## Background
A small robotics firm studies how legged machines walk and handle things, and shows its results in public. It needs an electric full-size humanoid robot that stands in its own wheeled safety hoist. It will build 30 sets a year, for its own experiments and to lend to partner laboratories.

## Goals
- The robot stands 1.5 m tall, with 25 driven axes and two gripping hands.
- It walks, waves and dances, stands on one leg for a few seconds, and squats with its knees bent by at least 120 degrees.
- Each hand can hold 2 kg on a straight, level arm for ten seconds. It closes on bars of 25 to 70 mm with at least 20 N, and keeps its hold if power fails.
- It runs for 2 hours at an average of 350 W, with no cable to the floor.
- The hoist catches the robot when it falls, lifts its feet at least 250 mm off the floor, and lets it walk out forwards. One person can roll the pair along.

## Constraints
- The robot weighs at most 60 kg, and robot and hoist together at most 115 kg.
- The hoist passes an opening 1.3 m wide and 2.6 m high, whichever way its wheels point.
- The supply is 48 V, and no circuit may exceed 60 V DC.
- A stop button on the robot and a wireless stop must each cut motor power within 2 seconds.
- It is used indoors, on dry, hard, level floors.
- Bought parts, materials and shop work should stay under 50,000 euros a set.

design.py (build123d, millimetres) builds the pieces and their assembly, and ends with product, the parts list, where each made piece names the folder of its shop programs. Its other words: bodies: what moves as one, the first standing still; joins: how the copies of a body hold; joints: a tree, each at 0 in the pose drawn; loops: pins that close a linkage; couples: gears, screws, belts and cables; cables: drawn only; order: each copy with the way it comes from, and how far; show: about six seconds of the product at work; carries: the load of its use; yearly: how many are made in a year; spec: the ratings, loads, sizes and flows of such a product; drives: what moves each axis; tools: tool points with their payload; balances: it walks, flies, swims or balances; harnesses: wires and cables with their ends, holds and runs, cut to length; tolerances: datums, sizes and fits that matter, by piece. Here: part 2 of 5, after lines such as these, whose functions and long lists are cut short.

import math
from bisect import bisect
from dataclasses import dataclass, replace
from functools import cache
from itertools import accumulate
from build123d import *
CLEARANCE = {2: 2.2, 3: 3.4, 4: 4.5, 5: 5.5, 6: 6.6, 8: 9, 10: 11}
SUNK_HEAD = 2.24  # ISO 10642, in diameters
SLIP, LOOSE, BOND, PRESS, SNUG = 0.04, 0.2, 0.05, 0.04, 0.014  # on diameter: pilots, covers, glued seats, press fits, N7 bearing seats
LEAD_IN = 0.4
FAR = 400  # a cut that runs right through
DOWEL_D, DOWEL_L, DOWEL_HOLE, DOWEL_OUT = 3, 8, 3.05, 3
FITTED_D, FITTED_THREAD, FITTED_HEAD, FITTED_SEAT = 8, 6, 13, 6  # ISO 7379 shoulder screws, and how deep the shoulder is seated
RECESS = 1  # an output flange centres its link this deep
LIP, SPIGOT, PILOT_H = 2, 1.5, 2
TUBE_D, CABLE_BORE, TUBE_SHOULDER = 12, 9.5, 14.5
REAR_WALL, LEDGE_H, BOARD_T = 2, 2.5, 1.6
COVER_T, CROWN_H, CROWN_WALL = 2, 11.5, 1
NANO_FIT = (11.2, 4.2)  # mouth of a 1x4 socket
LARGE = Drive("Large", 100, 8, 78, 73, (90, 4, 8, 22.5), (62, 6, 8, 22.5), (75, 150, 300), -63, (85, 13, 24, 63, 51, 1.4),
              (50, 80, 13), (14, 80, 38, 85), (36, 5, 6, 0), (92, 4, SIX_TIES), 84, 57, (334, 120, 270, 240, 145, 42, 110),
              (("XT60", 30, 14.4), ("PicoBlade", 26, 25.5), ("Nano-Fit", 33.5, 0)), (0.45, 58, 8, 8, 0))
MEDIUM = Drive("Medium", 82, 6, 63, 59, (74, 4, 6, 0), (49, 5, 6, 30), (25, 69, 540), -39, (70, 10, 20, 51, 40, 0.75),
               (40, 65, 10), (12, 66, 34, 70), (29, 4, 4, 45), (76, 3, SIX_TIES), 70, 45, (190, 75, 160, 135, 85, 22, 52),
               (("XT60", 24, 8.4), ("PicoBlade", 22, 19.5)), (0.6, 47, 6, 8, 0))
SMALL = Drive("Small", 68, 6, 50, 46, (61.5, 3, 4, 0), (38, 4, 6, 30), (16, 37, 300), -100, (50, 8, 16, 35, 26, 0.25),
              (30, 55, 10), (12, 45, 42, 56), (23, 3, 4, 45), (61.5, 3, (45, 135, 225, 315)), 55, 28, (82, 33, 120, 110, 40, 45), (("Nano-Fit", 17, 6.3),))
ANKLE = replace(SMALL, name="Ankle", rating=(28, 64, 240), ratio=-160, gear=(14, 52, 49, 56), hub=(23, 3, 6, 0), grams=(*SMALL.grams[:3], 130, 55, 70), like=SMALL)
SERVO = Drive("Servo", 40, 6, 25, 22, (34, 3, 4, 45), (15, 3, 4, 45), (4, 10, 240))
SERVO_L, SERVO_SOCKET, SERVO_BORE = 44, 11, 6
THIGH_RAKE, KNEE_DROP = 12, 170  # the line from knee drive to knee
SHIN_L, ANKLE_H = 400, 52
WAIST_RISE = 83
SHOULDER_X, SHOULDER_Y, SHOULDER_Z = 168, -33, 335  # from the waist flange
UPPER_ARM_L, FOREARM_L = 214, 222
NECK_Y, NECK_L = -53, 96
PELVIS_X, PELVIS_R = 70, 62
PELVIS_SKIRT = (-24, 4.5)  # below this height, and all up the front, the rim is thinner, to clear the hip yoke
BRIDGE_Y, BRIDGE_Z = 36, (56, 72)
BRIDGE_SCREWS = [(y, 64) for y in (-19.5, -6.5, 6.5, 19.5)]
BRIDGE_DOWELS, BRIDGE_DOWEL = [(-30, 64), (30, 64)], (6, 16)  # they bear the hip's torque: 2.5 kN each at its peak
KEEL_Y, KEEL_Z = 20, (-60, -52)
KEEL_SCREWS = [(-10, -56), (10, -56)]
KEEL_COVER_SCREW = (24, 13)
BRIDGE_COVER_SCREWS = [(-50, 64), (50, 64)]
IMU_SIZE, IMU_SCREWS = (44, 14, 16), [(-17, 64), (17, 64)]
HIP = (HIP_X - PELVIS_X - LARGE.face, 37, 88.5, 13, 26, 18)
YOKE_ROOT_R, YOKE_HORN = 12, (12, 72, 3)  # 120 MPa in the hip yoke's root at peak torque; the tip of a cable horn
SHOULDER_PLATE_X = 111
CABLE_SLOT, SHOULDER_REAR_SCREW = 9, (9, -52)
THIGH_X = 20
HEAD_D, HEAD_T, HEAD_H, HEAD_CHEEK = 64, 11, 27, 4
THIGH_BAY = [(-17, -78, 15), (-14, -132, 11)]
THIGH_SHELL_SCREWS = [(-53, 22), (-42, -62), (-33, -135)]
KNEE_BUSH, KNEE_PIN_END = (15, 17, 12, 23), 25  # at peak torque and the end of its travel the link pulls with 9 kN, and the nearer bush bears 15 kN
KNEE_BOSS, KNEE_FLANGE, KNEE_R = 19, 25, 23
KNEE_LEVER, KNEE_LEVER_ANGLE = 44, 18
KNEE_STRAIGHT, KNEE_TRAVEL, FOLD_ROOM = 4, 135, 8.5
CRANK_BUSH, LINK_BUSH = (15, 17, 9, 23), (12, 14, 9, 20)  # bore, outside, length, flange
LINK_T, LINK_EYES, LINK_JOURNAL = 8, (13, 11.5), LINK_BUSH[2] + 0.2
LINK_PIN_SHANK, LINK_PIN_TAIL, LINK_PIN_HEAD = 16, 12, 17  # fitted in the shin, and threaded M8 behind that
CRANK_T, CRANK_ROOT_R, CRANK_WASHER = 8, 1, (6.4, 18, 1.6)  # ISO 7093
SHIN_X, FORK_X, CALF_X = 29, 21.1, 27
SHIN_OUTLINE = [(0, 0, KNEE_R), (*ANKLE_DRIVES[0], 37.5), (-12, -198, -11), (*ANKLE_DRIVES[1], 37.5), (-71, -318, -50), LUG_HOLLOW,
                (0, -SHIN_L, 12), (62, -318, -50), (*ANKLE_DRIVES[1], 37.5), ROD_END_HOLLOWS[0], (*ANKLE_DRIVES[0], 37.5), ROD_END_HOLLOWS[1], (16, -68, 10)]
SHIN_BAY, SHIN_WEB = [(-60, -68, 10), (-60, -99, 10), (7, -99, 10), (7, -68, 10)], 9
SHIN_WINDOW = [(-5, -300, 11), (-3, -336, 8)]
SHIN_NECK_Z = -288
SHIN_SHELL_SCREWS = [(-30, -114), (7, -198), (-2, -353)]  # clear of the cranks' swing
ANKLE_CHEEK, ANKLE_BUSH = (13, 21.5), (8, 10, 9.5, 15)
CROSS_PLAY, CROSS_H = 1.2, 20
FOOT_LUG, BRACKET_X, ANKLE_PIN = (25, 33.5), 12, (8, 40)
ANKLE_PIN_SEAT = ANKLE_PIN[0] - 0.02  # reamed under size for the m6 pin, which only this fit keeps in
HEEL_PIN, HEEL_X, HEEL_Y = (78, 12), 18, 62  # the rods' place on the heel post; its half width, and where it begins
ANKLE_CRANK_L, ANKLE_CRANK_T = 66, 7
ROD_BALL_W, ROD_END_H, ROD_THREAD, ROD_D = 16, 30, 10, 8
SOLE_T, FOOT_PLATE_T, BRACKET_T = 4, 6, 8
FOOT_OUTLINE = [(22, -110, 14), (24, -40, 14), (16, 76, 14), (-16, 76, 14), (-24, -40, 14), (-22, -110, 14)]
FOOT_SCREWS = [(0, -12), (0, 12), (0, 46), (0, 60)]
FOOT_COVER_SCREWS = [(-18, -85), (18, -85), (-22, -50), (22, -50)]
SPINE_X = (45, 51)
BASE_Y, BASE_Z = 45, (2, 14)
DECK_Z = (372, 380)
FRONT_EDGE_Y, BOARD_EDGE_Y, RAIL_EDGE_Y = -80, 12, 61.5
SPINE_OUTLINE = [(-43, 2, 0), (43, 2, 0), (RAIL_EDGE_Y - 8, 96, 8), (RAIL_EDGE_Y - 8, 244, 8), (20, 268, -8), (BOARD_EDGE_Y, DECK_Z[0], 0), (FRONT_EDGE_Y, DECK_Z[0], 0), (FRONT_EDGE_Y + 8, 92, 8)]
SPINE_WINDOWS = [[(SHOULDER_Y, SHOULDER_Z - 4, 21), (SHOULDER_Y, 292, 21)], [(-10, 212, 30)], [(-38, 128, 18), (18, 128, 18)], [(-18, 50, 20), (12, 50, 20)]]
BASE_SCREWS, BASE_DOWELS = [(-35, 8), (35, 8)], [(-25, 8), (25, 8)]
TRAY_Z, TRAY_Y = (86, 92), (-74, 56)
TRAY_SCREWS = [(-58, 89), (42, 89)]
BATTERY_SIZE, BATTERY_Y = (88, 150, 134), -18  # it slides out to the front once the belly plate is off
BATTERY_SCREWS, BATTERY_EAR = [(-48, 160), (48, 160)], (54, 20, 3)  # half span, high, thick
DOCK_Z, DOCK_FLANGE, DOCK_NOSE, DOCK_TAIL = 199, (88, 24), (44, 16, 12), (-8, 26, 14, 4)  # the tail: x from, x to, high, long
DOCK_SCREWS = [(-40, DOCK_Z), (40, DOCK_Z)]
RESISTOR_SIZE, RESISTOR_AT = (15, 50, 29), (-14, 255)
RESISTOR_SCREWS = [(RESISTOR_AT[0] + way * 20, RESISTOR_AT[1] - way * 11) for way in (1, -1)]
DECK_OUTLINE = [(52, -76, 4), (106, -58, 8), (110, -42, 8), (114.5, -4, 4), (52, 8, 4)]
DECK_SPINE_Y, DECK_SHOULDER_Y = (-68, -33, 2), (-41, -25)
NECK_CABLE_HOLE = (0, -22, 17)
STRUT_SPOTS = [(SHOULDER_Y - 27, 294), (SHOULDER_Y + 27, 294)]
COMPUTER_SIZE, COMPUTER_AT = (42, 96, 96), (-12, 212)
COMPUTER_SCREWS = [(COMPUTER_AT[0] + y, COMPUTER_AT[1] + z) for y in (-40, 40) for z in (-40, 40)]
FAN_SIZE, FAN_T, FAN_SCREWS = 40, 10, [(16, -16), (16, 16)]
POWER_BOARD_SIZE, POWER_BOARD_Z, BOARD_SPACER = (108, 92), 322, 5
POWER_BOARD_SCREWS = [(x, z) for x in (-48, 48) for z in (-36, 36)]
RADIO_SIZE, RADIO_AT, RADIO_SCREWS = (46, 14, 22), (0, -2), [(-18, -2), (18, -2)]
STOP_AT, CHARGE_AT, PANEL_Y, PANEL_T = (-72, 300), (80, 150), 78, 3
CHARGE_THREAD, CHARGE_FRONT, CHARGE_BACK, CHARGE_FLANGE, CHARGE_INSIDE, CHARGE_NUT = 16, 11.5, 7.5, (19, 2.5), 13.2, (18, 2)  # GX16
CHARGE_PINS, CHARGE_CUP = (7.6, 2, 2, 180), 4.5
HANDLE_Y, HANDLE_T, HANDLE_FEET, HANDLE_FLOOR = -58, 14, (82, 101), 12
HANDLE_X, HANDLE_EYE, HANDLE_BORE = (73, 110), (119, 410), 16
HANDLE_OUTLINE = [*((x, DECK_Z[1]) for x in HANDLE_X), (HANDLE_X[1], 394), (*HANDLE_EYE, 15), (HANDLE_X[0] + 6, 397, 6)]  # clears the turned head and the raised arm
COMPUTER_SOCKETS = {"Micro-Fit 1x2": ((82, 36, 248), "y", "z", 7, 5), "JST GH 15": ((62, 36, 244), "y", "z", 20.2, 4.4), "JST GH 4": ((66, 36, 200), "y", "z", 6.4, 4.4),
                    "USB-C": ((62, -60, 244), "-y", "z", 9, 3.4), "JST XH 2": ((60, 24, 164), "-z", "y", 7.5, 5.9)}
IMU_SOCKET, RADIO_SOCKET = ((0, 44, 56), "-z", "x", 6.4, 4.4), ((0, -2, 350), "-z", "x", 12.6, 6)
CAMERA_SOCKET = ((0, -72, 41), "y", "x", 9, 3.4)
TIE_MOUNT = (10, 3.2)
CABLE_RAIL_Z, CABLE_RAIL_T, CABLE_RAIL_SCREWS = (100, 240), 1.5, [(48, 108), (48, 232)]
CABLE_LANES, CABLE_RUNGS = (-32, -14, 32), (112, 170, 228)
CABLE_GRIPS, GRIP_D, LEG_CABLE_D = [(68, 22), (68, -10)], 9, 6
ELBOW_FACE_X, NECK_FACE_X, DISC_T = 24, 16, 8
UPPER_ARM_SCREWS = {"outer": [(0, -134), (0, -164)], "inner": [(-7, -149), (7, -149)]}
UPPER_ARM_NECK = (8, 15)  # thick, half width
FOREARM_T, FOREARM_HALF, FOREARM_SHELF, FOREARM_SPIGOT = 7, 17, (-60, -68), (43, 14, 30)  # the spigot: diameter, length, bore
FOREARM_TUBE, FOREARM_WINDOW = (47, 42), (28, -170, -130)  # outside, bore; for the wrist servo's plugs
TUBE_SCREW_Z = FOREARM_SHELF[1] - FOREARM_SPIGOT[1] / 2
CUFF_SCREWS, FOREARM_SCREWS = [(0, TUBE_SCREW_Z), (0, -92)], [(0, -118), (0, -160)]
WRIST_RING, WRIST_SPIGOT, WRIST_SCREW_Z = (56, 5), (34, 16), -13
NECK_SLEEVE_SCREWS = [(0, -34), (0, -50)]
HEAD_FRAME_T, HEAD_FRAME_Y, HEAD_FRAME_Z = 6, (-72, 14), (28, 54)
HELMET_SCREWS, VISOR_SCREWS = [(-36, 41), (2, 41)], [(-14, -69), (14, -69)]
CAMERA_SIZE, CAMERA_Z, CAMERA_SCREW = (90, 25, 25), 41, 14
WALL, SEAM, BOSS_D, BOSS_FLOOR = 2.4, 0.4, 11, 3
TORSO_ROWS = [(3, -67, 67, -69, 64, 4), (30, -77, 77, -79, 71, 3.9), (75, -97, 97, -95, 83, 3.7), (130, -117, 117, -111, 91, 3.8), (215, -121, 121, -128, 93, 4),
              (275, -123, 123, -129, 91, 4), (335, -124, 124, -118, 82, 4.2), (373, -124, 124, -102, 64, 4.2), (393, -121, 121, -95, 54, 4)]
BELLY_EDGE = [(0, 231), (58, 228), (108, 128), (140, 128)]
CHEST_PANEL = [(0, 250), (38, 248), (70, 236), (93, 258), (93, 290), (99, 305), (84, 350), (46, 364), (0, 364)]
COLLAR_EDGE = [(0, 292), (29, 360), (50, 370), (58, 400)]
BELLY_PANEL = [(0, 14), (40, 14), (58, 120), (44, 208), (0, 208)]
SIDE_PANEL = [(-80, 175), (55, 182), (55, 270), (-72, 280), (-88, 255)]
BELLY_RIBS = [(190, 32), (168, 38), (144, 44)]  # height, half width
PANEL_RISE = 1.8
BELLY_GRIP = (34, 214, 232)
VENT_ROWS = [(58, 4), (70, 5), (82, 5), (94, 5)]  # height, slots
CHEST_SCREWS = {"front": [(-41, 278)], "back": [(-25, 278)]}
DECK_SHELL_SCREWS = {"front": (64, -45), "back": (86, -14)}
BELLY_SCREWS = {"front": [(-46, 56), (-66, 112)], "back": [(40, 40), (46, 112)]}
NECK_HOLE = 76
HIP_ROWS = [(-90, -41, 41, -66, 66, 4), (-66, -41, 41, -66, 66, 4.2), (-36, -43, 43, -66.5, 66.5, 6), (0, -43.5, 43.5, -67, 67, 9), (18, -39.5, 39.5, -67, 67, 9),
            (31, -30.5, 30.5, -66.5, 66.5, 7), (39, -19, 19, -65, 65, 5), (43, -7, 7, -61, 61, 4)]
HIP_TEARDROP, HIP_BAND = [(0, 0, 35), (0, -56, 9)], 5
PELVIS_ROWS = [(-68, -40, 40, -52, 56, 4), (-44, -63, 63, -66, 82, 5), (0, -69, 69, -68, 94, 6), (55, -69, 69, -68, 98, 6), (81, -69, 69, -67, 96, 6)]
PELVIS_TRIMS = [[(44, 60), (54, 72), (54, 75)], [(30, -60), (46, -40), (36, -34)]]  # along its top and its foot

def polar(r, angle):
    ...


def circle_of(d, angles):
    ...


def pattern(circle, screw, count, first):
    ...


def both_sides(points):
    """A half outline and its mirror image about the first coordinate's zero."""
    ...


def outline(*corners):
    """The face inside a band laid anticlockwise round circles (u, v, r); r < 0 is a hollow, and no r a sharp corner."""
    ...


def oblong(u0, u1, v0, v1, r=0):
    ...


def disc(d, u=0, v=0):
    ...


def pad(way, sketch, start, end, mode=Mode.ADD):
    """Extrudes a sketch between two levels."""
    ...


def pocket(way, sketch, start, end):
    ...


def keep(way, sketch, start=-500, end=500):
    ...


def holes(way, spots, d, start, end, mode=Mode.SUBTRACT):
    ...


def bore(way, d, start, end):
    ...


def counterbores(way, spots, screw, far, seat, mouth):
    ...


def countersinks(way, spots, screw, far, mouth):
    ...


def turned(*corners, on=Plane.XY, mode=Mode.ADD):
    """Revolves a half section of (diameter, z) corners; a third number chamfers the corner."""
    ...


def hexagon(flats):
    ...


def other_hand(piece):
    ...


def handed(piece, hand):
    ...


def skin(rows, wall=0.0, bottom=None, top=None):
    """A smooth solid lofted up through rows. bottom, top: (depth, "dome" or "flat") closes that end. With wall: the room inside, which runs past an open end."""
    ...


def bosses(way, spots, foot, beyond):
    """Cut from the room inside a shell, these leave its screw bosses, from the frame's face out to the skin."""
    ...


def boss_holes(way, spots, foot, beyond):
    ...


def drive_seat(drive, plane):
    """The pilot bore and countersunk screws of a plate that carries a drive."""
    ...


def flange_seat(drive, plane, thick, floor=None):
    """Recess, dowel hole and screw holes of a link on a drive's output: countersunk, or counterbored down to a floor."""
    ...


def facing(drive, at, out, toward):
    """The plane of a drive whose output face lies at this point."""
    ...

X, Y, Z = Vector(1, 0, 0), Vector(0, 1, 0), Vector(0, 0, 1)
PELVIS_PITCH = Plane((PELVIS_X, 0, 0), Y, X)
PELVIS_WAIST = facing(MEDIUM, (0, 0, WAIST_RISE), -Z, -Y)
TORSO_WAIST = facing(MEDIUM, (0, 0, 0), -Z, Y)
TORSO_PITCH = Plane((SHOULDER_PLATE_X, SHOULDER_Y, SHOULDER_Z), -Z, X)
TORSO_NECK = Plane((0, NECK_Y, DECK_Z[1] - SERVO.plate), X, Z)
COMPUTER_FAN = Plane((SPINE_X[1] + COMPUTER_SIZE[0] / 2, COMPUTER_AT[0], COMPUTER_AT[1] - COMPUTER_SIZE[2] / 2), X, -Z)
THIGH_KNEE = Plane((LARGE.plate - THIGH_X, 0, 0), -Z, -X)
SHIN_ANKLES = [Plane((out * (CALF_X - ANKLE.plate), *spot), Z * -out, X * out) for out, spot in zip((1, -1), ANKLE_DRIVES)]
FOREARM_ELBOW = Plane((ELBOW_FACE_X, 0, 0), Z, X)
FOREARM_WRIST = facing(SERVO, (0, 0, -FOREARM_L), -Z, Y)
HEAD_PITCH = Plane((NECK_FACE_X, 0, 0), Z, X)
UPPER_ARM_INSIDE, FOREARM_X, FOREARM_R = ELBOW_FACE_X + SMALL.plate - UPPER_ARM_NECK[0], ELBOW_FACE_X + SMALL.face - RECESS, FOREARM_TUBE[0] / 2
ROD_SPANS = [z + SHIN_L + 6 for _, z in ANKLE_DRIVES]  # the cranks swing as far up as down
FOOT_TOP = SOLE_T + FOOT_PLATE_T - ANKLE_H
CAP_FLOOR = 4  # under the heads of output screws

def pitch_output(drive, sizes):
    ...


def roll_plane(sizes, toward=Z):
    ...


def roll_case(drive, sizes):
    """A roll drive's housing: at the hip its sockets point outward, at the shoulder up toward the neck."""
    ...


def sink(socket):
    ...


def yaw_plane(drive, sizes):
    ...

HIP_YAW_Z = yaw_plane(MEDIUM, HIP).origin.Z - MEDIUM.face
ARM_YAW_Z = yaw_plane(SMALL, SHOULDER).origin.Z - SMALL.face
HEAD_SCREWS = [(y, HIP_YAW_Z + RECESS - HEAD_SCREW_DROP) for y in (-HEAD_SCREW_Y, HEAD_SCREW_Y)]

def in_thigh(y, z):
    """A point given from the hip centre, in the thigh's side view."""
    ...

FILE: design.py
@cache
def make_servo_case():
    with BuildPart() as case:
        turned((0, -SERVO_L), (SERVO.d, -SERVO_L, 1), (SERVO.d, 0, LEAD_IN), (SERVO.pilot - SLIP, 0), (SERVO.pilot - SLIP, PILOT_H, 0.3), (SERVO.flange + 0.06, PILOT_H),
               (SERVO.flange + 0.06, -8), (0, -8))
        holes("z", pattern(*SERVO.mount), SERVO.mount[1], -8, 0)
        bore("z", SERVO_BORE, -SERVO_L, 0)
        for x in (-SERVO_SOCKET, SERVO_SOCKET):  # bus in and out
            sink(((x, 0, -SERVO_L), "-z", "y", *NANO_FIT))
    return case.part


@cache
def make_servo_output():
    with BuildPart() as output:
        turned((0, -7.9), (SERVO.flange - SLIP, -7.9), (SERVO.flange - SLIP, SERVO.face, 0.3), (0, SERVO.face))
        holes("z", pattern(*SERVO.output), SERVO.output[1], 0, SERVO.face)
        bore("z", SERVO_BORE, -SERVO_L, SERVO.face)
    return output.part


# ======== Pelvis and hips ========
@cache
def make_left_pelvis_plate():
    outer, land, rear = PELVIS_X + LARGE.plate, LARGE.d / 2 + 1, PELVIS_R + 8
    with BuildPart() as plate:
        pad("x", outline((0, 0, PELVIS_R), *((*spot, GRIP_D - 1) for spot in CABLE_GRIPS[::-1]), (BRIDGE_Y - 4, BRIDGE_Z[1] - 6, 6), (4 - BRIDGE_Y, BRIDGE_Z[1] - 6, 6)), PELVIS_X, outer)
        drive_seat(LARGE, PELVIS_PITCH)
        holes("x", CABLE_GRIPS, GRIP_D, PELVIS_X, outer)
        countersinks("x", BRIDGE_SCREWS, 5, PELVIS_X, outer)
        holes("x", BRIDGE_DOWELS, BRIDGE_DOWEL[0], PELVIS_X, outer)
        pocket("x", oblong(-FAR, rear, -FAR, BRIDGE_Z[0]) - outline((0, 0, land), (rear, PELVIS_SKIRT[0]), (rear, BRIDGE_Z[0]), (-land, BRIDGE_Z[0])), PELVIS_X + PELVIS_SKIRT[1], outer)
        countersinks("x", KEEL_SCREWS, 3, PELVIS_X, PELVIS_X + PELVIS_SKIRT[1])
    return plate.part


@cache
def make_right_pelvis_plate():
    return other_hand(make_left_pelvis_plate())


@cache
def make_pelvis_bridge():
    top = WAIST_RISE + RECESS
    with BuildPart() as bridge:
        pad("z", oblong(-PELVIS_X, PELVIS_X, -BRIDGE_Y, BRIDGE_Y), *BRIDGE_Z)
        pad("z", disc(MEDIUM.flange + 7), BRIDGE_Z[1], top)
        flange_seat(MEDIUM, PELVIS_WAIST, top - BRIDGE_Z[0], 18)
        bore("z", 22, BRIDGE_Z[0], top)
        for side in (1, -1):
            holes("x", BRIDGE_SCREWS, 5, side * PELVIS_X, side * (PELVIS_X - 15))
            holes("x", BRIDGE_DOWELS, BRIDGE_DOWEL[0], side * PELVIS_X, side * (PELVIS_X - 11))
        holes("y", IMU_SCREWS + BRIDGE_COVER_SCREWS, 3, BRIDGE_Y, BRIDGE_Y - 8)
    return bridge.part


@cache
def make_pelvis_keel():
    x, y = KEEL_COVER_SCREW
    with BuildPart() as keel:
        pad("z", oblong(-PELVIS_X, PELVIS_X, -KEEL_Y, KEEL_Y), *KEEL_Z)
        holes("z", both_sides([(x, y), (x, -y)]), 3, *KEEL_Z)
        for side in (1, -1):
            holes("x", KEEL_SCREWS, 3, side * PELVIS_X, side * (PELVIS_X - 10))
    return keel.part


@cache
def make_saddle(m, sizes):
    """Hip or shoulder bracket: a saddle on the pitch output, with a ring that carries the roll drive."""
    reach, front = sizes[:2]
    foot, half, horn = -reach - RECESS, m.flange / 2 + 3, -0.4 * m.d
    with BuildPart() as saddle:
        pad("x", outline((0, 0, half), (-front - m.plate, half), (-front - m.plate, -half)), foot, horn)
        bore("y", m.d + 1, -front, m.d)
        pad("y", outline((0, 0, m.d / 2 + 2), (foot, half), (foot, -half)), -front - m.plate, -front)
        drive_seat(m, roll_case(m, sizes))
        flange_seat(m, pitch_output(m, sizes), horn - foot, CAP_FLOOR)
        if m is SMALL:  # a round neck through the chest shell, and the cable's way out of the pitch drive's bore
            pocket("x", oblong(-m.d, m.d, -m.d, m.d) - disc(2 * half - 1), foot, foot + 8)
            pocket("x", outline((0, 0, CABLE_SLOT / 2), (m.d, 0, CABLE_SLOT / 2)), 3 - reach, horn)
            bore("x", TUBE_D + 1, foot, horn)
    return saddle.part


@cache
def make_yoke(roll, yaw, sizes):
    """Hangs from the roll output and holds the yaw drive by its rear, on the drive's own tie screws."""
    _, front, drop, thick, half, cap = sizes
    inner, top, gap = -front - roll.face + RECESS, cap - drop, yaw.notch / 2
    room = -drop + CROWN_H - COVER_T + 1.7
    with BuildPart() as yoke:
        plate, rim = outline((0, 0, roll.flange / 2 + 3), (-half, top), (half, top)), (0, 0, yaw.d / 2 + 1)
        pad("y", plate, inner - thick, inner)
        if yaw is SMALL:  # flats for the rear shell's screws, and the cable's way over the yaw drive into its bore
            pad("z", outline(rim, (rim[2], 14), rim, (-rim[2], 14), rim, (-half, inner - thick), (half, inner - thick)), -drop, top)
            for side in (1, -1):
                holes("x", [SHOULDER_REAR_SCREW], 3, side * rim[2], side * (rim[2] - 7))
            pocket("z", outline((0, 0, 8), (0, yaw.d / 2, gap - 1)), -drop, top)
        else:  # a fillet at the root; two horns that the cables are tied to, with finger room over the plugs between them
            (x, y, r), throat = YOKE_HORN, -math.sqrt((rim[2] + 9) ** 2 - (half + 8.5) ** 2)
            pad("y", plate, inner, inner + YOKE_ROOT_R)
            pocket("x", oblong(inner, FAR, top, FAR, YOKE_ROOT_R), -FAR, FAR)
            pad("z", outline(rim, (-half - 8.5, throat, -8.5), (-half, inner - thick), (half, inner - thick), (half + 8.5, throat, -8.5)), -drop, top)
            pad("z", outline(rim, (gap - 4, 48, 10), (x, y, r), (-x, y, r), (4 - gap, 48, 10)), room, top)
            pocket("z", outline(*both_sides([(gap - 4, 20, 4), (gap - 4, 48, 4), (x - r - 4, y - 6, 4)])) + oblong(r - x, x - r, 40, FAR), room, top)
        flange_seat(roll, roll_plane(sizes), thick)
        bore("z", yaw.crown + 0.1, -drop, room)
        pocket("z", oblong(-gap, gap, 0, yaw.d), -drop, room)
        holes("z", circle_of(yaw.ties[0], [a + 90 for a in yaw.ties[2]]), CLEARANCE[yaw.ties[1]], -drop, top)
        holes("y", yoke_screws(sizes), 3, inner - thick, inner - thick + 8)
    return yoke.part


def yoke_face(roll, sizes):
    return RECESS - roll.face - sizes[1] - sizes[3]


def yoke_screws(sizes):
    """The cover's screws; at the hip they lie in the cap, clear of the loaded root."""
    _, _, drop, _, half, cap = sizes
    return both_sides([(half - 7, cap - drop + (-cap / 2 if sizes is HIP else 8))])


# ======== Thigh and knee ========
@cache
def make_thigh_head():
    top = HIP_YAW_Z + RECESS
    with BuildPart() as head:
        pad("z", disc(HEAD_D), top - HEAD_H, top)
        pocket("z", oblong(-THIGH_X - SLIP / 2, THIGH_X + SLIP / 2, -HEAD_D, HEAD_D), top - HEAD_H, top - HEAD_T)
        flange_seat(MEDIUM, yaw_plane(MEDIUM, HIP), HEAD_H, CAP_FLOOR)
        pocket("z", outline(*both_sides([(MEDIUM.output[0] / 2, 0, 5)])), top - HEAD_H, top - HEAD_T)  # opens the cheeks over two of the screws
        for side in (1, -1):
            holes("x", HEAD_SCREWS, FITTED_HEAD + 0.5, side * (THIGH_X + HEAD_CHEEK), side * HEAD_D)
        holes("x", HEAD_SCREWS, FITTED_D, -HEAD_D, HEAD_D)
    return head.part


@cache
def make_left_thigh_frame():
    top, knee, screws = HIP_YAW_Z + RECESS - HEAD_T, [(0, -KNEE_DROP)], [in_thigh(*spot) for spot in HEAD_SCREWS]
    with BuildPart() as frame:
        pad("x", outline(in_thigh(24, top), in_thigh(-24, top), (-6, 0, 57), (-26, -138, 14), (0, -KNEE_DROP, KNEE_R), (26, -131, -20), (37, -84, -30), (0, 0, 56)), -THIGH_X, THIGH_X)
        bore("x", LARGE.d + 1, THIGH_KNEE.origin.X, THIGH_X)
        drive_seat(LARGE, THIGH_KNEE)
        holes("x", knee, KNEE_BUSH[1], -THIGH_X, THIGH_X)
        holes("x", screws, FITTED_THREAD, -THIGH_X, THIGH_X)
        for side in (1, -1):
            face = side * THIGH_X
            pocket("x", outline(*THIGH_BAY), face, side * 3)
            holes("x", screws, FITTED_D, face, face - side * (FITTED_SEAT + 1))
            holes("x", THIGH_SHELL_SCREWS, 3, face, face - side * 7)
    return frame.part


@cache
def make_right_thigh_frame():
    return other_hand(make_left_thigh_frame())


@cache
def make_crank(m, reach, thick, end):
    """A lever on a drive's output, in the drive's coordinates."""
    foot = m.face - RECESS
    with BuildPart() as crank:
        hub, tip = (0, 0, m.flange / 2 + 2.5), (reach, 0, end)
        waist = [[(0.75 * reach, way * 39, -30)] if reach > m.flange else [] for way in (-1, 1)]
        pad("z", outline(hub, *waist[0], tip, *waist[1]), foot, foot + thick)
        flange_seat(m, Plane.XY, thick)
        bore("z", m.output[0] - 18, foot, foot + thick)
        if m is LARGE:  # the link's journal is one piece with the crank: 130 MPa at its root at peak torque
            holes("z", [(reach, 0)], CRANK_BUSH[0] - SLIP / 2, foot + thick, foot + thick + LINK_JOURNAL, Mode.ADD)
            fillet(crank.edges(Select.LAST).sort_by(Axis.Z)[0], CRANK_ROOT_R)
            chamfer(crank.edges().sort_by(Axis.Z)[-1], LEAD_IN)
        holes("z", [(reach, 0)], 6, foot, FAR)
    return crank.part


def make_knee_crank():
    return make_crank(LARGE, KNEE_LEVER, CRANK_T, LINK_EYES[0])


def make_ankle_crank():
    return make_crank(ANKLE, ANKLE_CRANK_L, ANKLE_CRANK_T, 8)


@cache
def make_knee_link():
    upper, lower = LINK_EYES
    with BuildPart() as link:
        pad("z", outline((0, 0, upper), (30, -37, -30), (KNEE_DROP - 30, -37, -30), (KNEE_DROP, 0, lower), (KNEE_DROP - 30, 37, -30), (30, 37, -30)), 0, LINK_T)
        bore("z", CRANK_BUSH[1], 0, LINK_T)
        holes("z", [(KNEE_DROP, 0)], LINK_BUSH[1], 0, LINK_T)
    return link.part


@cache
def make_link_pin():
    d, length, neck, tip = LINK_BUSH[0] - SLIP / 2, LINK_JOURNAL, -LINK_PIN_SHANK, -LINK_PIN_SHANK - LINK_PIN_TAIL
    with BuildPart() as pin:  # its fitted shank bears the load, its thread only keeps it in
        turned((0, tip), (8, tip, 0.8), (8, neck - 2), (6.4, neck - 2), (6.4, neck), (d - 0.5, neck), (d, neck + 1.5), (d, length), (LINK_PIN_HEAD, length),
               (LINK_PIN_HEAD, length + 3, LEAD_IN), (0, length + 3))
        pocket("z", oblong(-10, 10, -10, 10) - oblong(-7, 7, -9, 9), length, length + 3)  # spanner flats
    return pin.part


@cache
def make_knee_pin():
    d, end = KNEE_BUSH[0], KNEE_PIN_END
    with BuildPart() as pin:
        turned((0, -SHIN_X), (KNEE_FLANGE, -SHIN_X, LEAD_IN), (KNEE_FLANGE, 2 - SHIN_X), (KNEE_BOSS + PRESS, 2 - SHIN_X), (KNEE_BOSS + PRESS, -FORK_X, 0.3), (d, -FORK_X),
               (d, end, 0.6), (6, end), (6, end - 14), (0, end - 14))
    return pin.part


@cache
def make_knee_pin_cap():
    d, sink = KNEE_BUSH[0] + SLIP, SUNK_HEAD * 6
    with BuildPart() as cap:  # bottoms on the pin, so that its screw can't pinch the fork
        turned((d, FORK_X, 0.3), (KNEE_BOSS - SLIP, FORK_X, 0.3), (KNEE_BOSS - SLIP, SHIN_X - 2), (KNEE_FLANGE, SHIN_X - 2), (KNEE_FLANGE, SHIN_X, LEAD_IN), (sink, SHIN_X),
               (CLEARANCE[6], SHIN_X - (sink - CLEARANCE[6]) / 2), (CLEARANCE[6], KNEE_PIN_END), (d, KNEE_PIN_END))
    return cap.part


# ======== Shin, ankle and foot ========
KNEE_PIN_SPOT = polar(KNEE_LEVER, KNEE_LEVER_ANGLE - 90)
FOLD = 180 - KNEE_STRAIGHT - KNEE_TRAVEL  # between thigh and shin in the deepest squat


@cache
def make_left_shin_frame():
    ankle = [(0, -SHIN_L)]
    with BuildPart() as frame:
        pad("x", outline(*SHIN_OUTLINE), -SHIN_X, SHIN_X)
        pocket("x", outline(*SHIN_WINDOW), -SHIN_X, SHIN_X)
        bore("x", KNEE_BOSS, -SHIN_X, SHIN_X)
        holes("x", ankle, ANKLE_BUSH[1], -SHIN_X, SHIN_X)
        holes("x", [KNEE_PIN_SPOT], LINK_BUSH[0], -SHIN_X, LINK_PIN_SHANK - SHIN_X)
        holes("x", [KNEE_PIN_SPOT], 8, -SHIN_X, LINK_PIN_SHANK + LINK_PIN_TAIL + 4 - SHIN_X)
        for side in (1, -1):
            pocket("x", oblong(-60, 60, -SHIN_L - 20, SHIN_BAY[0][1]), side * SHIN_X, side * CALF_X)
            pocket("x", oblong(-60, 60, -SHIN_L - 20, SHIN_NECK_Z), side * SHIN_X, side * ANKLE_CHEEK[1])
            pocket("x", outline(*SHIN_BAY), side * SHIN_X, side * SHIN_WEB)
            bore("x", KNEE_FLANGE + 0.4, side * SHIN_X, side * (SHIN_X - 2))
            for spot in SHIN_SHELL_SCREWS:
                holes("x", [spot], 3, side * shin_face(spot), side * (shin_face(spot) - 7))
        for plane in SHIN_ANKLES:
            bore(plane, ANKLE.d + 1, 0, -2 * SHIN_X)
            drive_seat(ANKLE, plane)
        pocket("y", oblong(-FORK_X, FORK_X, -KNEE_R - 8, 50, 6.5), -50, 50)
        pocket(Plane.XY.rotated((FOLD - 90, 0, 0)), oblong(-FORK_X, FORK_X, -40, 90), -FOLD_ROOM, 50)  # room for the folded thigh
        pocket("y", oblong(-ANKLE_CHEEK[0], ANKLE_CHEEK[0], -SHIN_L - 30, 38 - SHIN_L, 6.5), -50, 50)
    return frame.part


def shin_face(spot):
    return CALF_X if spot[1] > SHIN_NECK_Z else ANKLE_CHEEK[1]


@cache
def make_right_shin_frame():
    return other_hand(make_left_shin_frame())


@cache
def make_ankle_cross():
    x, y = ANKLE_CHEEK[0] - CROSS_PLAY, FOOT_LUG[0] - CROSS_PLAY
    with BuildPart() as cross:
        pad("z", outline(*both_sides([(7.5, -y), (x, -9), (x, 9), (7.5, y)])), -CROSS_H / 2 + 2, CROSS_H / 2 - 2)
        bore("x", ANKLE_PIN_SEAT, -x, x)
        bore("y", FITTED_THREAD, -y, y)
        for side in (1, -1):
            bore("y", FITTED_D, side * y, side * (y - FITTED_SEAT))
    return cross.part


@cache
def make_ankle_rod(k):
    half = ROD_SPANS[k] / 2 - ROD_END_H + ROD_THREAD
    neck = half - ROD_THREAD - 8
    with BuildPart() as rod:
        turned((0, -half), (6, -half, 0.7), (6, -neck), (ROD_D, 1 - neck), (ROD_D, neck - 1), (6, neck), (6, half, 0.7), (0, half))
    return rod.part


@cache
def make_foot_bracket():
    (y, z), deck = HEEL_PIN, FOOT_TOP + BRACKET_T
    near, far = FOOT_LUG
    with BuildPart() as bracket:
        pad("x", outline((-far, FOOT_TOP), (y + 9, FOOT_TOP), (y, z, 7.5), (y - 16, deck + 6.5, -6.5), (far + 6.5, deck + 6.5, -6.5), (far, 10), (near, 10),
                         (near - 6.5, deck + 6.5, -6.5), (6.5 - near, deck + 6.5, -6.5), (-near, 10), (-far, 10)), -HEEL_X, HEEL_X)
        for side in (1, -1):
            pocket("x", oblong(-FAR, HEEL_Y, -FAR, FAR), side * BRACKET_X, side * HEEL_X)
        bore("y", ANKLE_BUSH[1], -far, far)
        bore("y", 9, far, y + 10)  # for the driver
        holes("x", [HEEL_PIN], 6, -HEEL_X, HEEL_X)
        holes("z", FOOT_SCREWS, 5, FOOT_TOP, deck + 1)
    return bracket.part


@cache
def make_foot_plate():
    under = FOOT_TOP - FOOT_PLATE_T
    with BuildPart() as plate:
        pad("z", outline(*FOOT_OUTLINE), under, FOOT_TOP)
        countersinks("z", FOOT_SCREWS, 5, FOOT_TOP, under)
        countersinks("z", FOOT_COVER_SCREWS, 3, FOOT_TOP, under)
    return plate.part


@cache
def make_sole():
    with BuildPart() as sole:
        pad("z", outline(*FOOT_OUTLINE), -ANKLE_H, SOLE_T - ANKLE_H)
        for spots, d in ((FOOT_SCREWS, 11.5), (FOOT_COVER_SCREWS, 7)):  # the screws come out without peeling it off
            holes("z", spots, d, -ANKLE_H, 0)
    return sole.part


# ======== Torso cage ========
@cache
def make_torso_base():
    with BuildPart() as base:
        pad("z", oblong(-SPINE_X[0], SPINE_X[0], -BASE_Y, BASE_Y, 2), *BASE_Z)
        bore("z", MEDIUM.d + 1, MEDIUM.face, BASE_Z[1])
        drive_seat(MEDIUM, TORSO_WAIST)
        for side in (1, -1):
            holes("x", BASE_SCREWS, 5, side * SPINE_X[0], side * (SPINE_X[0] - 13))
            holes("x", BASE_DOWELS, DOWEL_D, side * SPINE_X[0], side * (SPINE_X[0] - 6))
    return base.part


@cache
def make_left_spine_plate():
    inner, outer = SPINE_X
    mid = (inner + outer) / 2
    with BuildPart() as plate:
        pad("x", outline(*SPINE_OUTLINE), inner, outer)
        for window in SPINE_WINDOWS:
            pocket("x", outline(*window), inner, outer)
        countersinks("x", BASE_SCREWS, 5, inner, outer)
        holes("x", BASE_DOWELS, DOWEL_HOLE, inner, outer)
        countersinks("x", TRAY_SCREWS, 3, inner, outer)
        countersinks("x", COMPUTER_SCREWS, 3, outer, inner)
        countersinks("x", STRUT_SPOTS, 4, outer, inner)
        holes("x", BELLY_SCREWS["front"] + BELLY_SCREWS["back"], 3, inner, outer)
        holes("y", BATTERY_SCREWS, 3, FRONT_EDGE_Y, FRONT_EDGE_Y + 11)
        holes("y", CABLE_RAIL_SCREWS, 3, RAIL_EDGE_Y, RAIL_EDGE_Y - 9)
        holes("z", [(mid, y) for y in DECK_SPINE_Y], 3, DECK_Z[0], DECK_Z[0] - 9)
        holes("y", [(x, POWER_BOARD_Z + z) for x, z in POWER_BOARD_SCREWS if x > 0], 3, BOARD_EDGE_Y, BOARD_EDGE_Y - 7)
    return plate.part


@cache
def make_right_spine_plate():
    with BuildPart() as plate:
        add(make_left_spine_plate())
        holes("x", RESISTOR_SCREWS, 3, *SPINE_X)
    return other_hand(plate.part)


@cache
def make_battery_tray():
    with BuildPart() as tray:
        pad("z", oblong(-SPINE_X[0], SPINE_X[0], *TRAY_Y), *TRAY_Z)
        pocket("z", oblong(15 - SPINE_X[0], SPINE_X[0] - 15, TRAY_Y[0] + 14, TRAY_Y[1] - 14, 12), *TRAY_Z)
        for side in (1, -1):
            holes("x", TRAY_SCREWS, 3, side * SPINE_X[0], side * (SPINE_X[0] - 8))
    return tray.part


def dock_tail(play=0):
    left, right, high, _ = DOCK_TAIL
    return oblong(left - play, right + play, DOCK_Z - high / 2 - play, DOCK_Z + high / 2 + play, 2)


@cache
def make_cable_rail():
    """Closes the cage behind the battery and carries its dock; pairs of slots take the ties of the leg and waist cables."""
    front, rear = RAIL_EDGE_Y, RAIL_EDGE_Y + CABLE_RAIL_T
    with BuildPart() as rail:
        pad("y", oblong(-SPINE_X[1], SPINE_X[1], *CABLE_RAIL_Z, 4), front, rear)
        holes("y", both_sides(CABLE_RAIL_SCREWS) + DOCK_SCREWS, 3.2, front, rear)
        pocket("y", Sketch([oblong(x + side - 1, x + side + 1, z - 2.5, z + 2.5, 0.5) for x in CABLE_LANES for z in CABLE_RUNGS for side in (-3, 3)]), front, rear)
        pocket("y", oblong(-40, 40, CABLE_RUNGS[0] + 10, CABLE_RUNGS[1] - 10, 6), front, rear)
        pocket("y", dock_tail(0.5), front, rear)
    return rail.part


@cache
def make_shoulder_plate():
    inner, outer = SHOULDER_PLATE_X, SHOULDER_PLATE_X + SMALL.plate
    (front, low), (rear, _) = STRUT_SPOTS
    ring = (SHOULDER_Y, SHOULDER_Z, SMALL.d / 2 + 2)
    with BuildPart() as plate:
        pad("x", outline((front, low, 7), (*CHEST_SCREWS["front"][0], 6), (*CHEST_SCREWS["back"][0], 6), (rear, low, 7), ring, (rear, DECK_Z[0]), (front, DECK_Z[0]), ring), inner, outer)
        drive_seat(SMALL, TORSO_PITCH)
        countersinks("x", STRUT_SPOTS, 4, inner, outer)
        holes("x", CHEST_SCREWS["front"] + CHEST_SCREWS["back"], 3, inner, outer)
        holes("z", [((inner + outer) / 2, y) for y in DECK_SHOULDER_Y], 3, DECK_Z[0], DECK_Z[0] - 9)
    return plate.part


DECK_SCREWS = both_sides([(sum(SPINE_X) / 2, y) for y in DECK_SPINE_Y] + [(SHOULDER_PLATE_X + SMALL.plate / 2, y) for y in DECK_SHOULDER_Y])


@cache
def make_shoulder_deck():
    x, y, d = NECK_CABLE_HOLE
    with BuildPart() as deck:
        pad("z", outline(*both_sides(DECK_OUTLINE)), *DECK_Z)
        bore(TORSO_NECK, SERVO.d + 1, 0, -SERVO.plate)
        drive_seat(SERVO, TORSO_NECK)
        countersinks("z", DECK_SCREWS, 3, *DECK_Z)
        countersinks("z", RADIO_SCREWS, 3, *DECK_Z)
        holes("z", [(x, y)], d, *DECK_Z)
        holes("z", both_sides([(foot, HANDLE_Y) for foot in HANDLE_FEET]), 6, *DECK_Z)
        holes("z", both_sides(list(DECK_SHELL_SCREWS.values())), 3, *DECK_Z)
    return deck.part


@cache
def make_lifting_handle():
    with BuildPart() as handle:
        pad("y", outline(*HANDLE_OUTLINE), -HANDLE_T / 2, HANDLE_T / 2)
        holes("y", [HANDLE_EYE], HANDLE_BORE, -HANDLE_T, HANDLE_T)
        counterbores("z", [(foot, 0) for foot in HANDLE_FEET], 6, DECK_Z[1], DECK_Z[1] + HANDLE_FLOOR, DECK_Z[1] + 70)
    return handle.part


@cache
def make_strut():
    length = SHOULDER_PLATE_X - SPINE_X[1]
    with BuildPart() as strut:
        pad("z", hexagon(7), 0, length)
        bore("z", 4, 0, 10)
        bore("z", 4, length - 10, length)
    return strut.part

# ======== Arms, neck and head frame ========
@cache
def make_post(m, face_x, length, thick, half):
    """A disc on one drive's output (z = 0), with a plate down to the next drive, which lies across it."""
    outer, ring = face_x + m.plate, m.d / 2 + 2
    throat = math.sqrt((ring + 7) ** 2 - (half + 6.5) ** 2) - length
    with BuildPart() as post:
        pad("z", outline((0, 0, m.flange / 2 + 3), (outer, -half), (outer, half)), RECESS - DISC_T, RECESS)
        pad("x", outline((half, RECESS - DISC_T), (-half, RECESS - DISC_T), (-half - 6.5, throat, -6.5), (0, -length, ring), (half + 6.5, throat, -6.5)), face_x, outer)
        if thick > m.plate:  # a thicker neck, down to the drive's housing
            pad("x", oblong(-half, half, ring - length, RECESS - DISC_T), outer - thick, face_x)
        flange_seat(m, facing(m, (0, 0, 0), -Z, -X), DISC_T)
        drive_seat(m, Plane((face_x, 0, -length), Z, X))
        if m is SMALL:
            bore("z", TUBE_D + 4, RECESS - DISC_T, 0)
            holes("x", [(y, z - ARM_YAW_Z) for y, z in UPPER_ARM_SCREWS["outer"] + UPPER_ARM_SCREWS["inner"]], 3, outer - thick, outer)
        else:
            holes("x", NECK_SLEEVE_SCREWS, 3, face_x, outer)
    return post.part


def make_upper_arm_link():
    return make_post(SMALL, ELBOW_FACE_X, UPPER_ARM_L + ARM_YAW_Z, *UPPER_ARM_NECK)


def make_neck_bracket():
    return make_post(SERVO, NECK_FACE_X, NECK_L, SERVO.plate, 9)


@cache
def make_forearm_link():
    """Lies on the elbow's output, and carries the forearm tube on a spigot."""
    inner, outer, (top, under), (spigot, length, hollow) = FOREARM_X, FOREARM_X + FOREARM_T, FOREARM_SHELF, FOREARM_SPIGOT
    with BuildPart() as link:
        pad("x", outline((0, 0, SMALL.flange / 2 + 3), (-FOREARM_HALF, top), (FOREARM_HALF, top)), inner, outer)
        pad("z", outline((0, 0, FOREARM_R), (outer, -FOREARM_HALF), (outer, FOREARM_HALF)), under, top)
        pad("z", disc(spigot - SLIP), under, under - length)
        bore("z", hollow, under - length, top)
        flange_seat(SMALL, FOREARM_ELBOW, FOREARM_T)
        pocket("x", outline((0, 0, 3.5), (0, top + 16, 3.5)), inner, outer)  # the cable's way from the elbow's bore
        for way in "xy":
            holes(way, [(0, TUBE_SCREW_Z)], 3, -spigot, spigot)
    return link.part


@cache
def make_forearm_tube():
    (outer, inner), (spigot, length, _), (wide, low, high) = FOREARM_TUBE, FOREARM_SPIGOT, FOREARM_WINDOW
    top, floor = FOREARM_SHELF[1], FOREARM_WRIST.origin.Z
    with BuildPart() as tube:
        turned((0, floor - SERVO.plate), (outer, floor - SERVO.plate, LEAD_IN), (outer, top), (spigot, top, LEAD_IN), (spigot, top - length - 1), (inner, top - length - 1), (inner, floor), (0, floor))
        drive_seat(SERVO, FOREARM_WRIST)
        pocket("y", oblong(-wide / 2, wide / 2, low, high, 8), -outer, outer)
        holes("x", CUFF_SCREWS[1:] + FOREARM_SCREWS, 3, 0, outer)
        for way in "xy":
            holes(way, [(0, TUBE_SCREW_Z)], 3.2, -outer, outer)
    return tube.part


@cache
def make_wrist_ring():
    (d, thick), (spigot, length) = WRIST_RING, WRIST_SPIGOT
    with BuildPart() as ring:
        turned((0, RECESS), (d, RECESS, LEAD_IN), (d, RECESS - thick, 1), (spigot, RECESS - thick), (spigot, RECESS - thick - length, 1), (0, RECESS - thick - length))
        flange_seat(SERVO, facing(SERVO, (0, 0, 0), -Z, X), thick + length, 13)
        bore("z", SERVO_BORE, RECESS, -FAR)
        for side in (1, -1):
            holes("y", [(0, WRIST_SCREW_Z)], 3, side * spigot / 2, side * (spigot / 2 - 7))
    return ring.part


@cache
def make_head_frame():
    inner = NECK_FACE_X + SERVO.face - RECESS
    outer, (front, rear), (low, high) = inner + HEAD_FRAME_T, HEAD_FRAME_Y, HEAD_FRAME_Z
    with BuildPart() as frame:
        pad("z", oblong(-outer, outer, front, rear), low, high)
        pocket("z", oblong(-inner, inner, front + HEAD_FRAME_T, rear + 20, 6.5), low, high)
        pad("x", outline((0, 0, rear), (rear, low), (-rear, low)), inner, outer)
        flange_seat(SERVO, HEAD_PITCH, HEAD_FRAME_T)
        holes("x", HELMET_SCREWS, 3, -outer, outer)
        holes("z", VISOR_SCREWS, 3, low, low + 7)
        holes("y", both_sides([(CAMERA_SCREW, CAMERA_Z)]), CLEARANCE[3], front, front + HEAD_FRAME_T)
        holes("y", [(0, CAMERA_Z)], 16, front, front + HEAD_FRAME_T)
    return frame.part


# ======== Bought electrics and the power board ========
BATTERY_FRONT, BATTERY_REAR = (BATTERY_Y + way * BATTERY_SIZE[1] / 2 for way in (-1, 1))
DOCK_REAR = RAIL_EDGE_Y + DOCK_TAIL[3]
DOCK_SOCKET = ((20, DOCK_REAR, DOCK_Z), "y", "z", 7, 5)


def dock_nose(play=0):
    wide, high, _ = (size / 2 + play for size in DOCK_NOSE)
    return oblong(-wide, wide, DOCK_Z - high, DOCK_Z + high, 4)


@cache
def make_battery():
    (wide, _, high), (span, ear, thick), z = BATTERY_SIZE, BATTERY_EAR, BATTERY_SCREWS[0][1]
    with BuildPart() as pack:
        pad("x", oblong(BATTERY_FRONT, BATTERY_REAR, TRAY_Z[1], TRAY_Z[1] + high, 6), -wide / 2, wide / 2)
        pad("y", oblong(-span, span, z - ear / 2, z + ear / 2, 4), FRONT_EDGE_Y - thick, FRONT_EDGE_Y)
        holes("y", BATTERY_SCREWS, CLEARANCE[3], FRONT_EDGE_Y - thick, FRONT_EDGE_Y)
        pad("z", oblong(-36, 36, BATTERY_FRONT - 22, BATTERY_FRONT + 8, 8) - oblong(-30, 30, BATTERY_FRONT - 17, BATTERY_FRONT, 4), z + 20, z + 32)  # handle
        pocket("y", dock_nose(0.1), BATTERY_REAR, BATTERY_REAR - DOCK_NOSE[2])
    return pack.part


@cache
def make_battery_dock():
    wide, high = DOCK_FLANGE
    with BuildPart() as dock:
        pad("y", dock_nose(), BATTERY_REAR + 0.5 - DOCK_NOSE[2], RAIL_EDGE_Y)
        chamfer(dock.faces().sort_by(Axis.Y)[0].edges(), 2)
        pad("y", oblong(-wide / 2, wide / 2, DOCK_Z - high / 2, DOCK_Z + high / 2, 3), BATTERY_REAR + 0.5, RAIL_EDGE_Y)
        pad("y", dock_tail(), RAIL_EDGE_Y, DOCK_REAR)
        holes("y", DOCK_SCREWS, 3, BATTERY_REAR, RAIL_EDGE_Y)
        sink(DOCK_SOCKET)
    return dock.part


@cache
def make_brake_resistor():
    (thick, long, wide), (y, z), foot = RESISTOR_SIZE, RESISTOR_AT, -SPINE_X[0]
    with BuildPart() as resistor:
        pad("x", oblong(y - long / 2, y + long / 2, z - wide / 2, z + wide / 2), foot, foot + 2.5)
        pad("y", oblong(foot, foot + thick, z - 7, z + 7, 2), y - long / 2, y + long / 2)
        holes("x", RESISTOR_SCREWS, 3.2, foot, foot + thick)
    return resistor.part


@cache
def make_computer(hand):
    """Lies on the spine plate; air passes up between the fins."""
    (thick, deep, high), (y, z), foot = COMPUTER_SIZE, COMPUTER_AT, SPINE_X[1]
    with BuildPart() as computer:
        pad("x", oblong(y - deep / 2, y + deep / 2, z - high / 2, z + high / 2, 4), foot, foot + thick)
        for fin in range(y - 12, y + 13, 4):
            pocket("x", oblong(fin - 1.2, fin + 1.2, z - high, z + high), foot + 20, foot + thick)
        holes("x", COMPUTER_SCREWS, 3, foot, foot + 7)
        holes(COMPUTER_FAN, FAN_SCREWS, 3, 0, -7)
        for socket in COMPUTER_SOCKETS.values():
            sink(socket)
    return handed(computer.part, hand)


@cache
def make_fan_frame():
    with BuildPart() as frame:
        pad("z", oblong(-FAN_SIZE / 2, FAN_SIZE / 2, -FAN_SIZE / 2, FAN_SIZE / 2, 3), 0, FAN_T)
        bore("z", 37.4, 0, FAN_T)
        pad("z", disc(21) + oblong(-19.5, 19.5, -1.5, 1.5) + oblong(-1.5, 1.5, -19.5, 19.5), 0, 2)
        holes("z", both_sides(FAN_SCREWS), 3.5, 0, FAN_T)
    return frame.part


@cache
def make_fan_rotor():
    with BuildPart() as rotor:
        pad("z", disc(21), 2, FAN_T - 0.5)
        with Locations([Rot(0, 0, k * 360 / 7) * Pos(13.5, 0, 6) * Rot(40, 0, 0) for k in range(7)]):
            Box(8.5, 8, 0.8)
    return rotor.part


@cache
def make_inertial_unit():
    wide, deep, high = IMU_SIZE
    with BuildPart() as unit:
        pad("y", oblong(-wide / 2, wide / 2, BRIDGE_Z[0], BRIDGE_Z[0] + high, 2), BRIDGE_Y, BRIDGE_Y + deep)
        counterbores("y", IMU_SCREWS, 3, BRIDGE_Y, BRIDGE_Y + 4, BRIDGE_Y + deep)
        sink(IMU_SOCKET)
    return unit.part


@cache
def make_stop_receiver():
    (wide, deep, high), (x, y) = RADIO_SIZE, RADIO_AT
    with BuildPart() as receiver:
        pad("z", oblong(x - wide / 2, x + wide / 2, y - deep / 2, y + deep / 2, 2), DECK_Z[0] - high, DECK_Z[0])
        holes("z", RADIO_SCREWS, 3, DECK_Z[0] - 7, DECK_Z[0])
        sink(RADIO_SOCKET)
    return receiver.part


@cache
def make_camera():
    wide, deep, high = CAMERA_SIZE
    rear = HEAD_FRAME_Y[0]
    with BuildPart() as camera:
        pad("y", outline(((wide - high) / 2, CAMERA_Z, high / 2), ((high - wide) / 2, CAMERA_Z, high / 2)), rear - deep, rear)
        holes("y", both_sides([(CAMERA_SCREW, CAMERA_Z)]), 3, rear - 5, rear)
        holes("y", [(x, CAMERA_Z) for x in (-27, -8, 12, 27)], 9, rear - deep, rear - deep + 1)  # lenses and projector
        sink(CAMERA_SOCKET)
    return camera.part


@cache
def make_stop_button():
    with BuildPart() as button:  # 16 mm panel switch: collar on z = 0
        turned((0, -28), (15, -28), (15, -10), (16, -10), (16, 0), (20, 0), (20, 5, 1), (0, 5))
    return button.part


@cache
def make_stop_head():
    with BuildPart() as head:
        turned((0, 5), (12, 5), (12, 13), (30, 13), (30, 22, 3), (0, 22))
    return head.part


@cache
def make_charge_socket():
    flange, thick = CHARGE_FLANGE
    with BuildPart() as shell:  # the panel's back lies on z = 0
        turned((CHARGE_INSIDE, -CHARGE_BACK), (CHARGE_THREAD, -CHARGE_BACK), (CHARGE_THREAD, -thick), (flange, -thick), (flange, 0), (CHARGE_THREAD, 0),
               (CHARGE_THREAD, CHARGE_FRONT, LEAD_IN), (CHARGE_INSIDE, CHARGE_FRONT))
        pocket("z", oblong(-1.1, 1.1, 0, CHARGE_INSIDE / 2 + 0.6), 0, CHARGE_FRONT)  # for the plug's key
    return shell.part


@cache
def make_charge_socket_insert():
    with BuildPart() as insert:
        pad("z", disc(CHARGE_INSIDE), -CHARGE_BACK, 1)
        holes("z", pattern(*CHARGE_PINS), CHARGE_PINS[1], -CHARGE_BACK, 1)
    return insert.part


@cache
def make_charge_socket_pins():
    with BuildPart() as pins:
        holes("z", pattern(*CHARGE_PINS), CHARGE_PINS[1], -CHARGE_BACK - CHARGE_CUP, CHARGE_FRONT - 2, Mode.ADD)
        chamfer(pins.faces().group_by(Axis.Z)[-1].edges(), LEAD_IN)
        holes("z", pattern(*CHARGE_PINS), 0.64 * CHARGE_PINS[1], -CHARGE_BACK - CHARGE_CUP, -CHARGE_BACK - 0.5)  # solder cups
    return pins.part


@cache
def make_charge_socket_nut():
    flats, thick = CHARGE_NUT
    with BuildPart() as nut:  # as on a 2 mm panel
        pad("z", hexagon(flats) - disc(CHARGE_THREAD + 0.08), 2, 2 + thick)
    return nut.part


@cache
def make_tie_mount():
    half, high = TIE_MOUNT[0] / 2, TIE_MOUNT[1]
    with BuildPart() as mount:  # the cable lies along x
        pad("z", oblong(-half, half, -half, half, 1), 0, 1)
        pad("y", oblong(-3.5, 3.5, 1, high) - oblong(-1.7, 1.7, 0, high - 1), -1.5, 1.5)
    return mount.part


@cache
def make_cable_grip():
    with BuildPart() as grip:
        turned((LEG_CABLE_D, -LARGE.plate, 0.8), (GRIP_D, -LARGE.plate, 0.5), (GRIP_D, 0), (GRIP_D + 3, 0), (GRIP_D + 3, 1.5, 0.5), (LEG_CABLE_D, 1.5, 0.8))
    return grip.part


@cache
def make_power_board():
    wide, high = POWER_BOARD_SIZE
    with BuildPart() as board:
        pad("z", oblong(-wide / 2, wide / 2, -high / 2, high / 2), 0, BOARD_T)
        holes("z", POWER_BOARD_SCREWS, 3.2, 0, BOARD_T)
    return board.part


# ======== Shells ========
def raised(proud, way, sketch, start, end):
    """A panel or band: as much of a skin that stands proud as lies within a sketch."""
    with BuildPart(mode=Mode.PRIVATE) as panel:
        pad(way, sketch, start, end)
        add(proud, mode=Mode.INTERSECT)
    return panel.part


def half_of(whole, way, start, end):
    with BuildPart() as half:
        add(whole)
        keep(way, oblong(-2 * FAR, 2 * FAR, -2 * FAR, 2 * FAR), start, end)
    return half.part


@cache
def torso_shell(half):
    """The front or back of the torso, before it is parted into chest and belly."""
    top, way = (10, "flat"), -1 if half == "front" else 1
    plate = SHOULDER_PLATE_X + SMALL.plate
    deck_screws = both_sides([DECK_SHELL_SCREWS[half]])
    with BuildPart() as room:
        add(skin(TORSO_ROWS, WALL, top=top))
        for side in (1, -1):
            bosses("x", BELLY_SCREWS[half], side * SPINE_X[1], side * FAR)
            bosses("x", CHEST_SCREWS[half], side * plate, side * FAR)
        bosses("z", deck_screws, DECK_Z[1], FAR)
        if half == "back":
            holes("y", [STOP_AT], 42, PANEL_Y - PANEL_T, FAR)
            holes("y", [CHARGE_AT], 32, PANEL_Y - PANEL_T, FAR)
    with BuildPart() as panels:
        pad("x", outline(*SIDE_PANEL), -FAR, FAR)
        if half == "front":
            pad("y", outline(*both_sides(CHEST_PANEL)), -FAR, -89)
            pad("y", outline(*both_sides(BELLY_PANEL)), -FAR, -50)
            for z, wide in BELLY_RIBS:
                pocket("y", oblong(-wide, wide, z - 1.5, z + 1.5), -FAR, -92)
        add(skin(TORSO_ROWS, -PANEL_RISE, top=top), mode=Mode.INTERSECT)
    with BuildPart() as share:  # the chest slides off past the lifting handles, and tongues of the back close its slots
        pad("y", oblong(-FAR, FAR, -FAR, 2 * FAR), SHOULDER_Y + way * SEAM / 2, way * FAR)
        wide, end = (HANDLE_X[1] - HANDLE_X[0]) / 2 + 1 - way * SEAM / 2, HANDLE_Y + way * (HANDLE_T / 2 + 1)
        for x in (-sum(HANDLE_X) / 2, sum(HANDLE_X) / 2):
            pad("z", oblong(x - wide, x + wide, end, 0), DECK_Z[1], FAR, Mode.SUBTRACT if half == "front" else Mode.ADD)
    with BuildPart() as shell:
        add(skin(TORSO_ROWS, top=top))
        add(panels.part)
        add(share.part, mode=Mode.INTERSECT)
        add(room.part, mode=Mode.SUBTRACT)
        holes("x", [(SHOULDER_Y, SHOULDER_Z)], SMALL.flange + 10, -FAR, FAR)
        holes("z", [(0, NECK_Y + 4)], NECK_HOLE, DECK_Z[1], FAR)
        boss_holes("z", deck_screws, DECK_Z[1], FAR)
        for side in (1, -1):
            boss_holes("x", BELLY_SCREWS[half], side * SPINE_X[1], side * FAR)
            boss_holes("x", CHEST_SCREWS[half], side * plate, side * FAR)
        if half == "front":
            pocket("y", oblong(-BELLY_GRIP[0], BELLY_GRIP[0], *BELLY_GRIP[1:], 5), -FAR, 0)  # a finger grips the belly plate's top edge here
        else:
            pocket("x", Sketch([oblong(11 * k - 27, 11 * k - 20, z - 3, z + 3, 1.5) for z, slots in VENT_ROWS for k in range(slots)]), -FAR, FAR)
            pocket("y", oblong(-42, 42, -20, 30, 10), 46, FAR)  # the leg cables leave here
            holes("y", [STOP_AT], 37, PANEL_Y, FAR)
            holes("y", [CHARGE_AT], 27, PANEL_Y, FAR)
            holes("y", [STOP_AT, CHARGE_AT], 16.2, 0, FAR)
            pocket("y", Sketch([oblong(-36, 36, z, z + 4, 1.5) for z in range(300, 350, 10)]), 0, FAR)  # warm air leaves
    return shell.part


def above_belly(gap):
    return outline(*both_sides([(x, z + gap) for x, z in BELLY_EDGE] + [(BELLY_EDGE[-1][0], 2 * FAR)]))


@cache
def make_chest_shell():
    with BuildPart() as chest:
        add(torso_shell("front"))
        keep("y", above_belly(SEAM))
        pocket("y", outline(*both_sides(COLLAR_EDGE)), -FAR, FAR)
    return chest.part


@cache
def make_collar():
    with BuildPart() as collar:
        add(torso_shell("front"))
        keep("y", outline(*both_sides(COLLAR_EDGE)))
    return collar.part


@cache
def make_belly_plate():
    with BuildPart() as belly:
        add(torso_shell("front"))
        pocket("y", above_belly(-SEAM), -FAR, FAR)
    return belly.part


@cache
def make_back_shell():
    return half_of(torso_shell("back"), "z", BELLY_EDGE[-1][1] + SEAM, 2 * FAR)


@cache
def make_loin_shell():
    return half_of(torso_shell("back"), "z", -FAR, BELLY_EDGE[-1][1] - SEAM)


@cache
def pelvis_shell():
    ends, (x, y) = dict(bottom=(6, "flat"), top=(6, "flat")), KEEL_COVER_SCREW
    keel_screws = both_sides([(x, y), (x, -y)])
    with BuildPart() as room:
        add(skin(PELVIS_ROWS, WALL, **ends))
        bosses("z", keel_screws, KEEL_Z[0], -FAR)
        bosses("y", BRIDGE_COVER_SCREWS, BRIDGE_Y, FAR)
    with BuildPart() as shell:
        add(skin(PELVIS_ROWS, **ends))
        for trim in PELVIS_TRIMS:
            add(raised(skin(PELVIS_ROWS, -1.5, **ends), "y", outline(*both_sides(trim)), -FAR, 0))
        add(room.part, mode=Mode.SUBTRACT)
        pocket("x", disc(LARGE.d + 4) + oblong(-BRIDGE_Y, BRIDGE_Y, 0, BRIDGE_Z[1] + SEAM) + oblong(-KEEL_Y - SEAM, KEEL_Y + SEAM, KEEL_Z[0], 0), -FAR, FAR)
        bore("z", MEDIUM.flange + 9, 0, FAR)
        pocket("x", oblong(0, 77, -19, 31, 8), -FAR, FAR)  # the hip cables pass here
        boss_holes("z", keel_screws, KEEL_Z[0], -FAR)
        boss_holes("y", BRIDGE_COVER_SCREWS, BRIDGE_Y, FAR)
    return shell.part


@cache
def make_pelvis_front():
    return half_of(pelvis_shell(), "y", -FAR, -SEAM / 2)


@cache
def make_pelvis_rear():
    return half_of(pelvis_shell(), "y", SEAM / 2, FAR)


@cache
def make_hip_cover():
    face, low, half = yoke_face(LARGE, HIP), HIP_ROWS[0][0], HIP[4] + 0.5
    shelf, back = HIP[5] - HIP[2] + 7, face + HIP[3]
    with BuildPart() as cover:
        add(skin(HIP_ROWS))
        add(raised(skin(HIP_ROWS, -1), "y", outline(*HIP_TEARDROP), -FAR, 0))
        add(raised(skin(HIP_ROWS, -1), "z", disc(FAR), low + 1, low + 1 + HIP_BAND))
        turned((0, 4), (62, 4), (62, -0.5), (56, -2.5), (0, -2.5), on=Plane((0, HIP_ROWS[3][3], 0), X, Y))
        pocket("x", outline((back - 0.5, FAR), (back - 0.5, shelf + WALL + 6, 6), (-19, shelf + WALL), (-19, -FAR), (FAR, -FAR), (FAR, FAR)), -FAR, FAR)
        pocket("z", outline((0, 0, MEDIUM.d / 2 + 1.5), (-half, face), (half, face)), low, shelf)
        pocket("y", outline((0, 0, LARGE.flange / 2 + 3.5), (-half - 1.2, shelf - 7.5), (half + 1.2, shelf - 7.5)), face, back + 0.5)
        pocket("y", oblong(-half - 4.5, half + 4.5, shelf - 1, 0), face + 1, 0)
        boss_holes("y", yoke_screws(HIP), face, -FAR)
    return cover.part
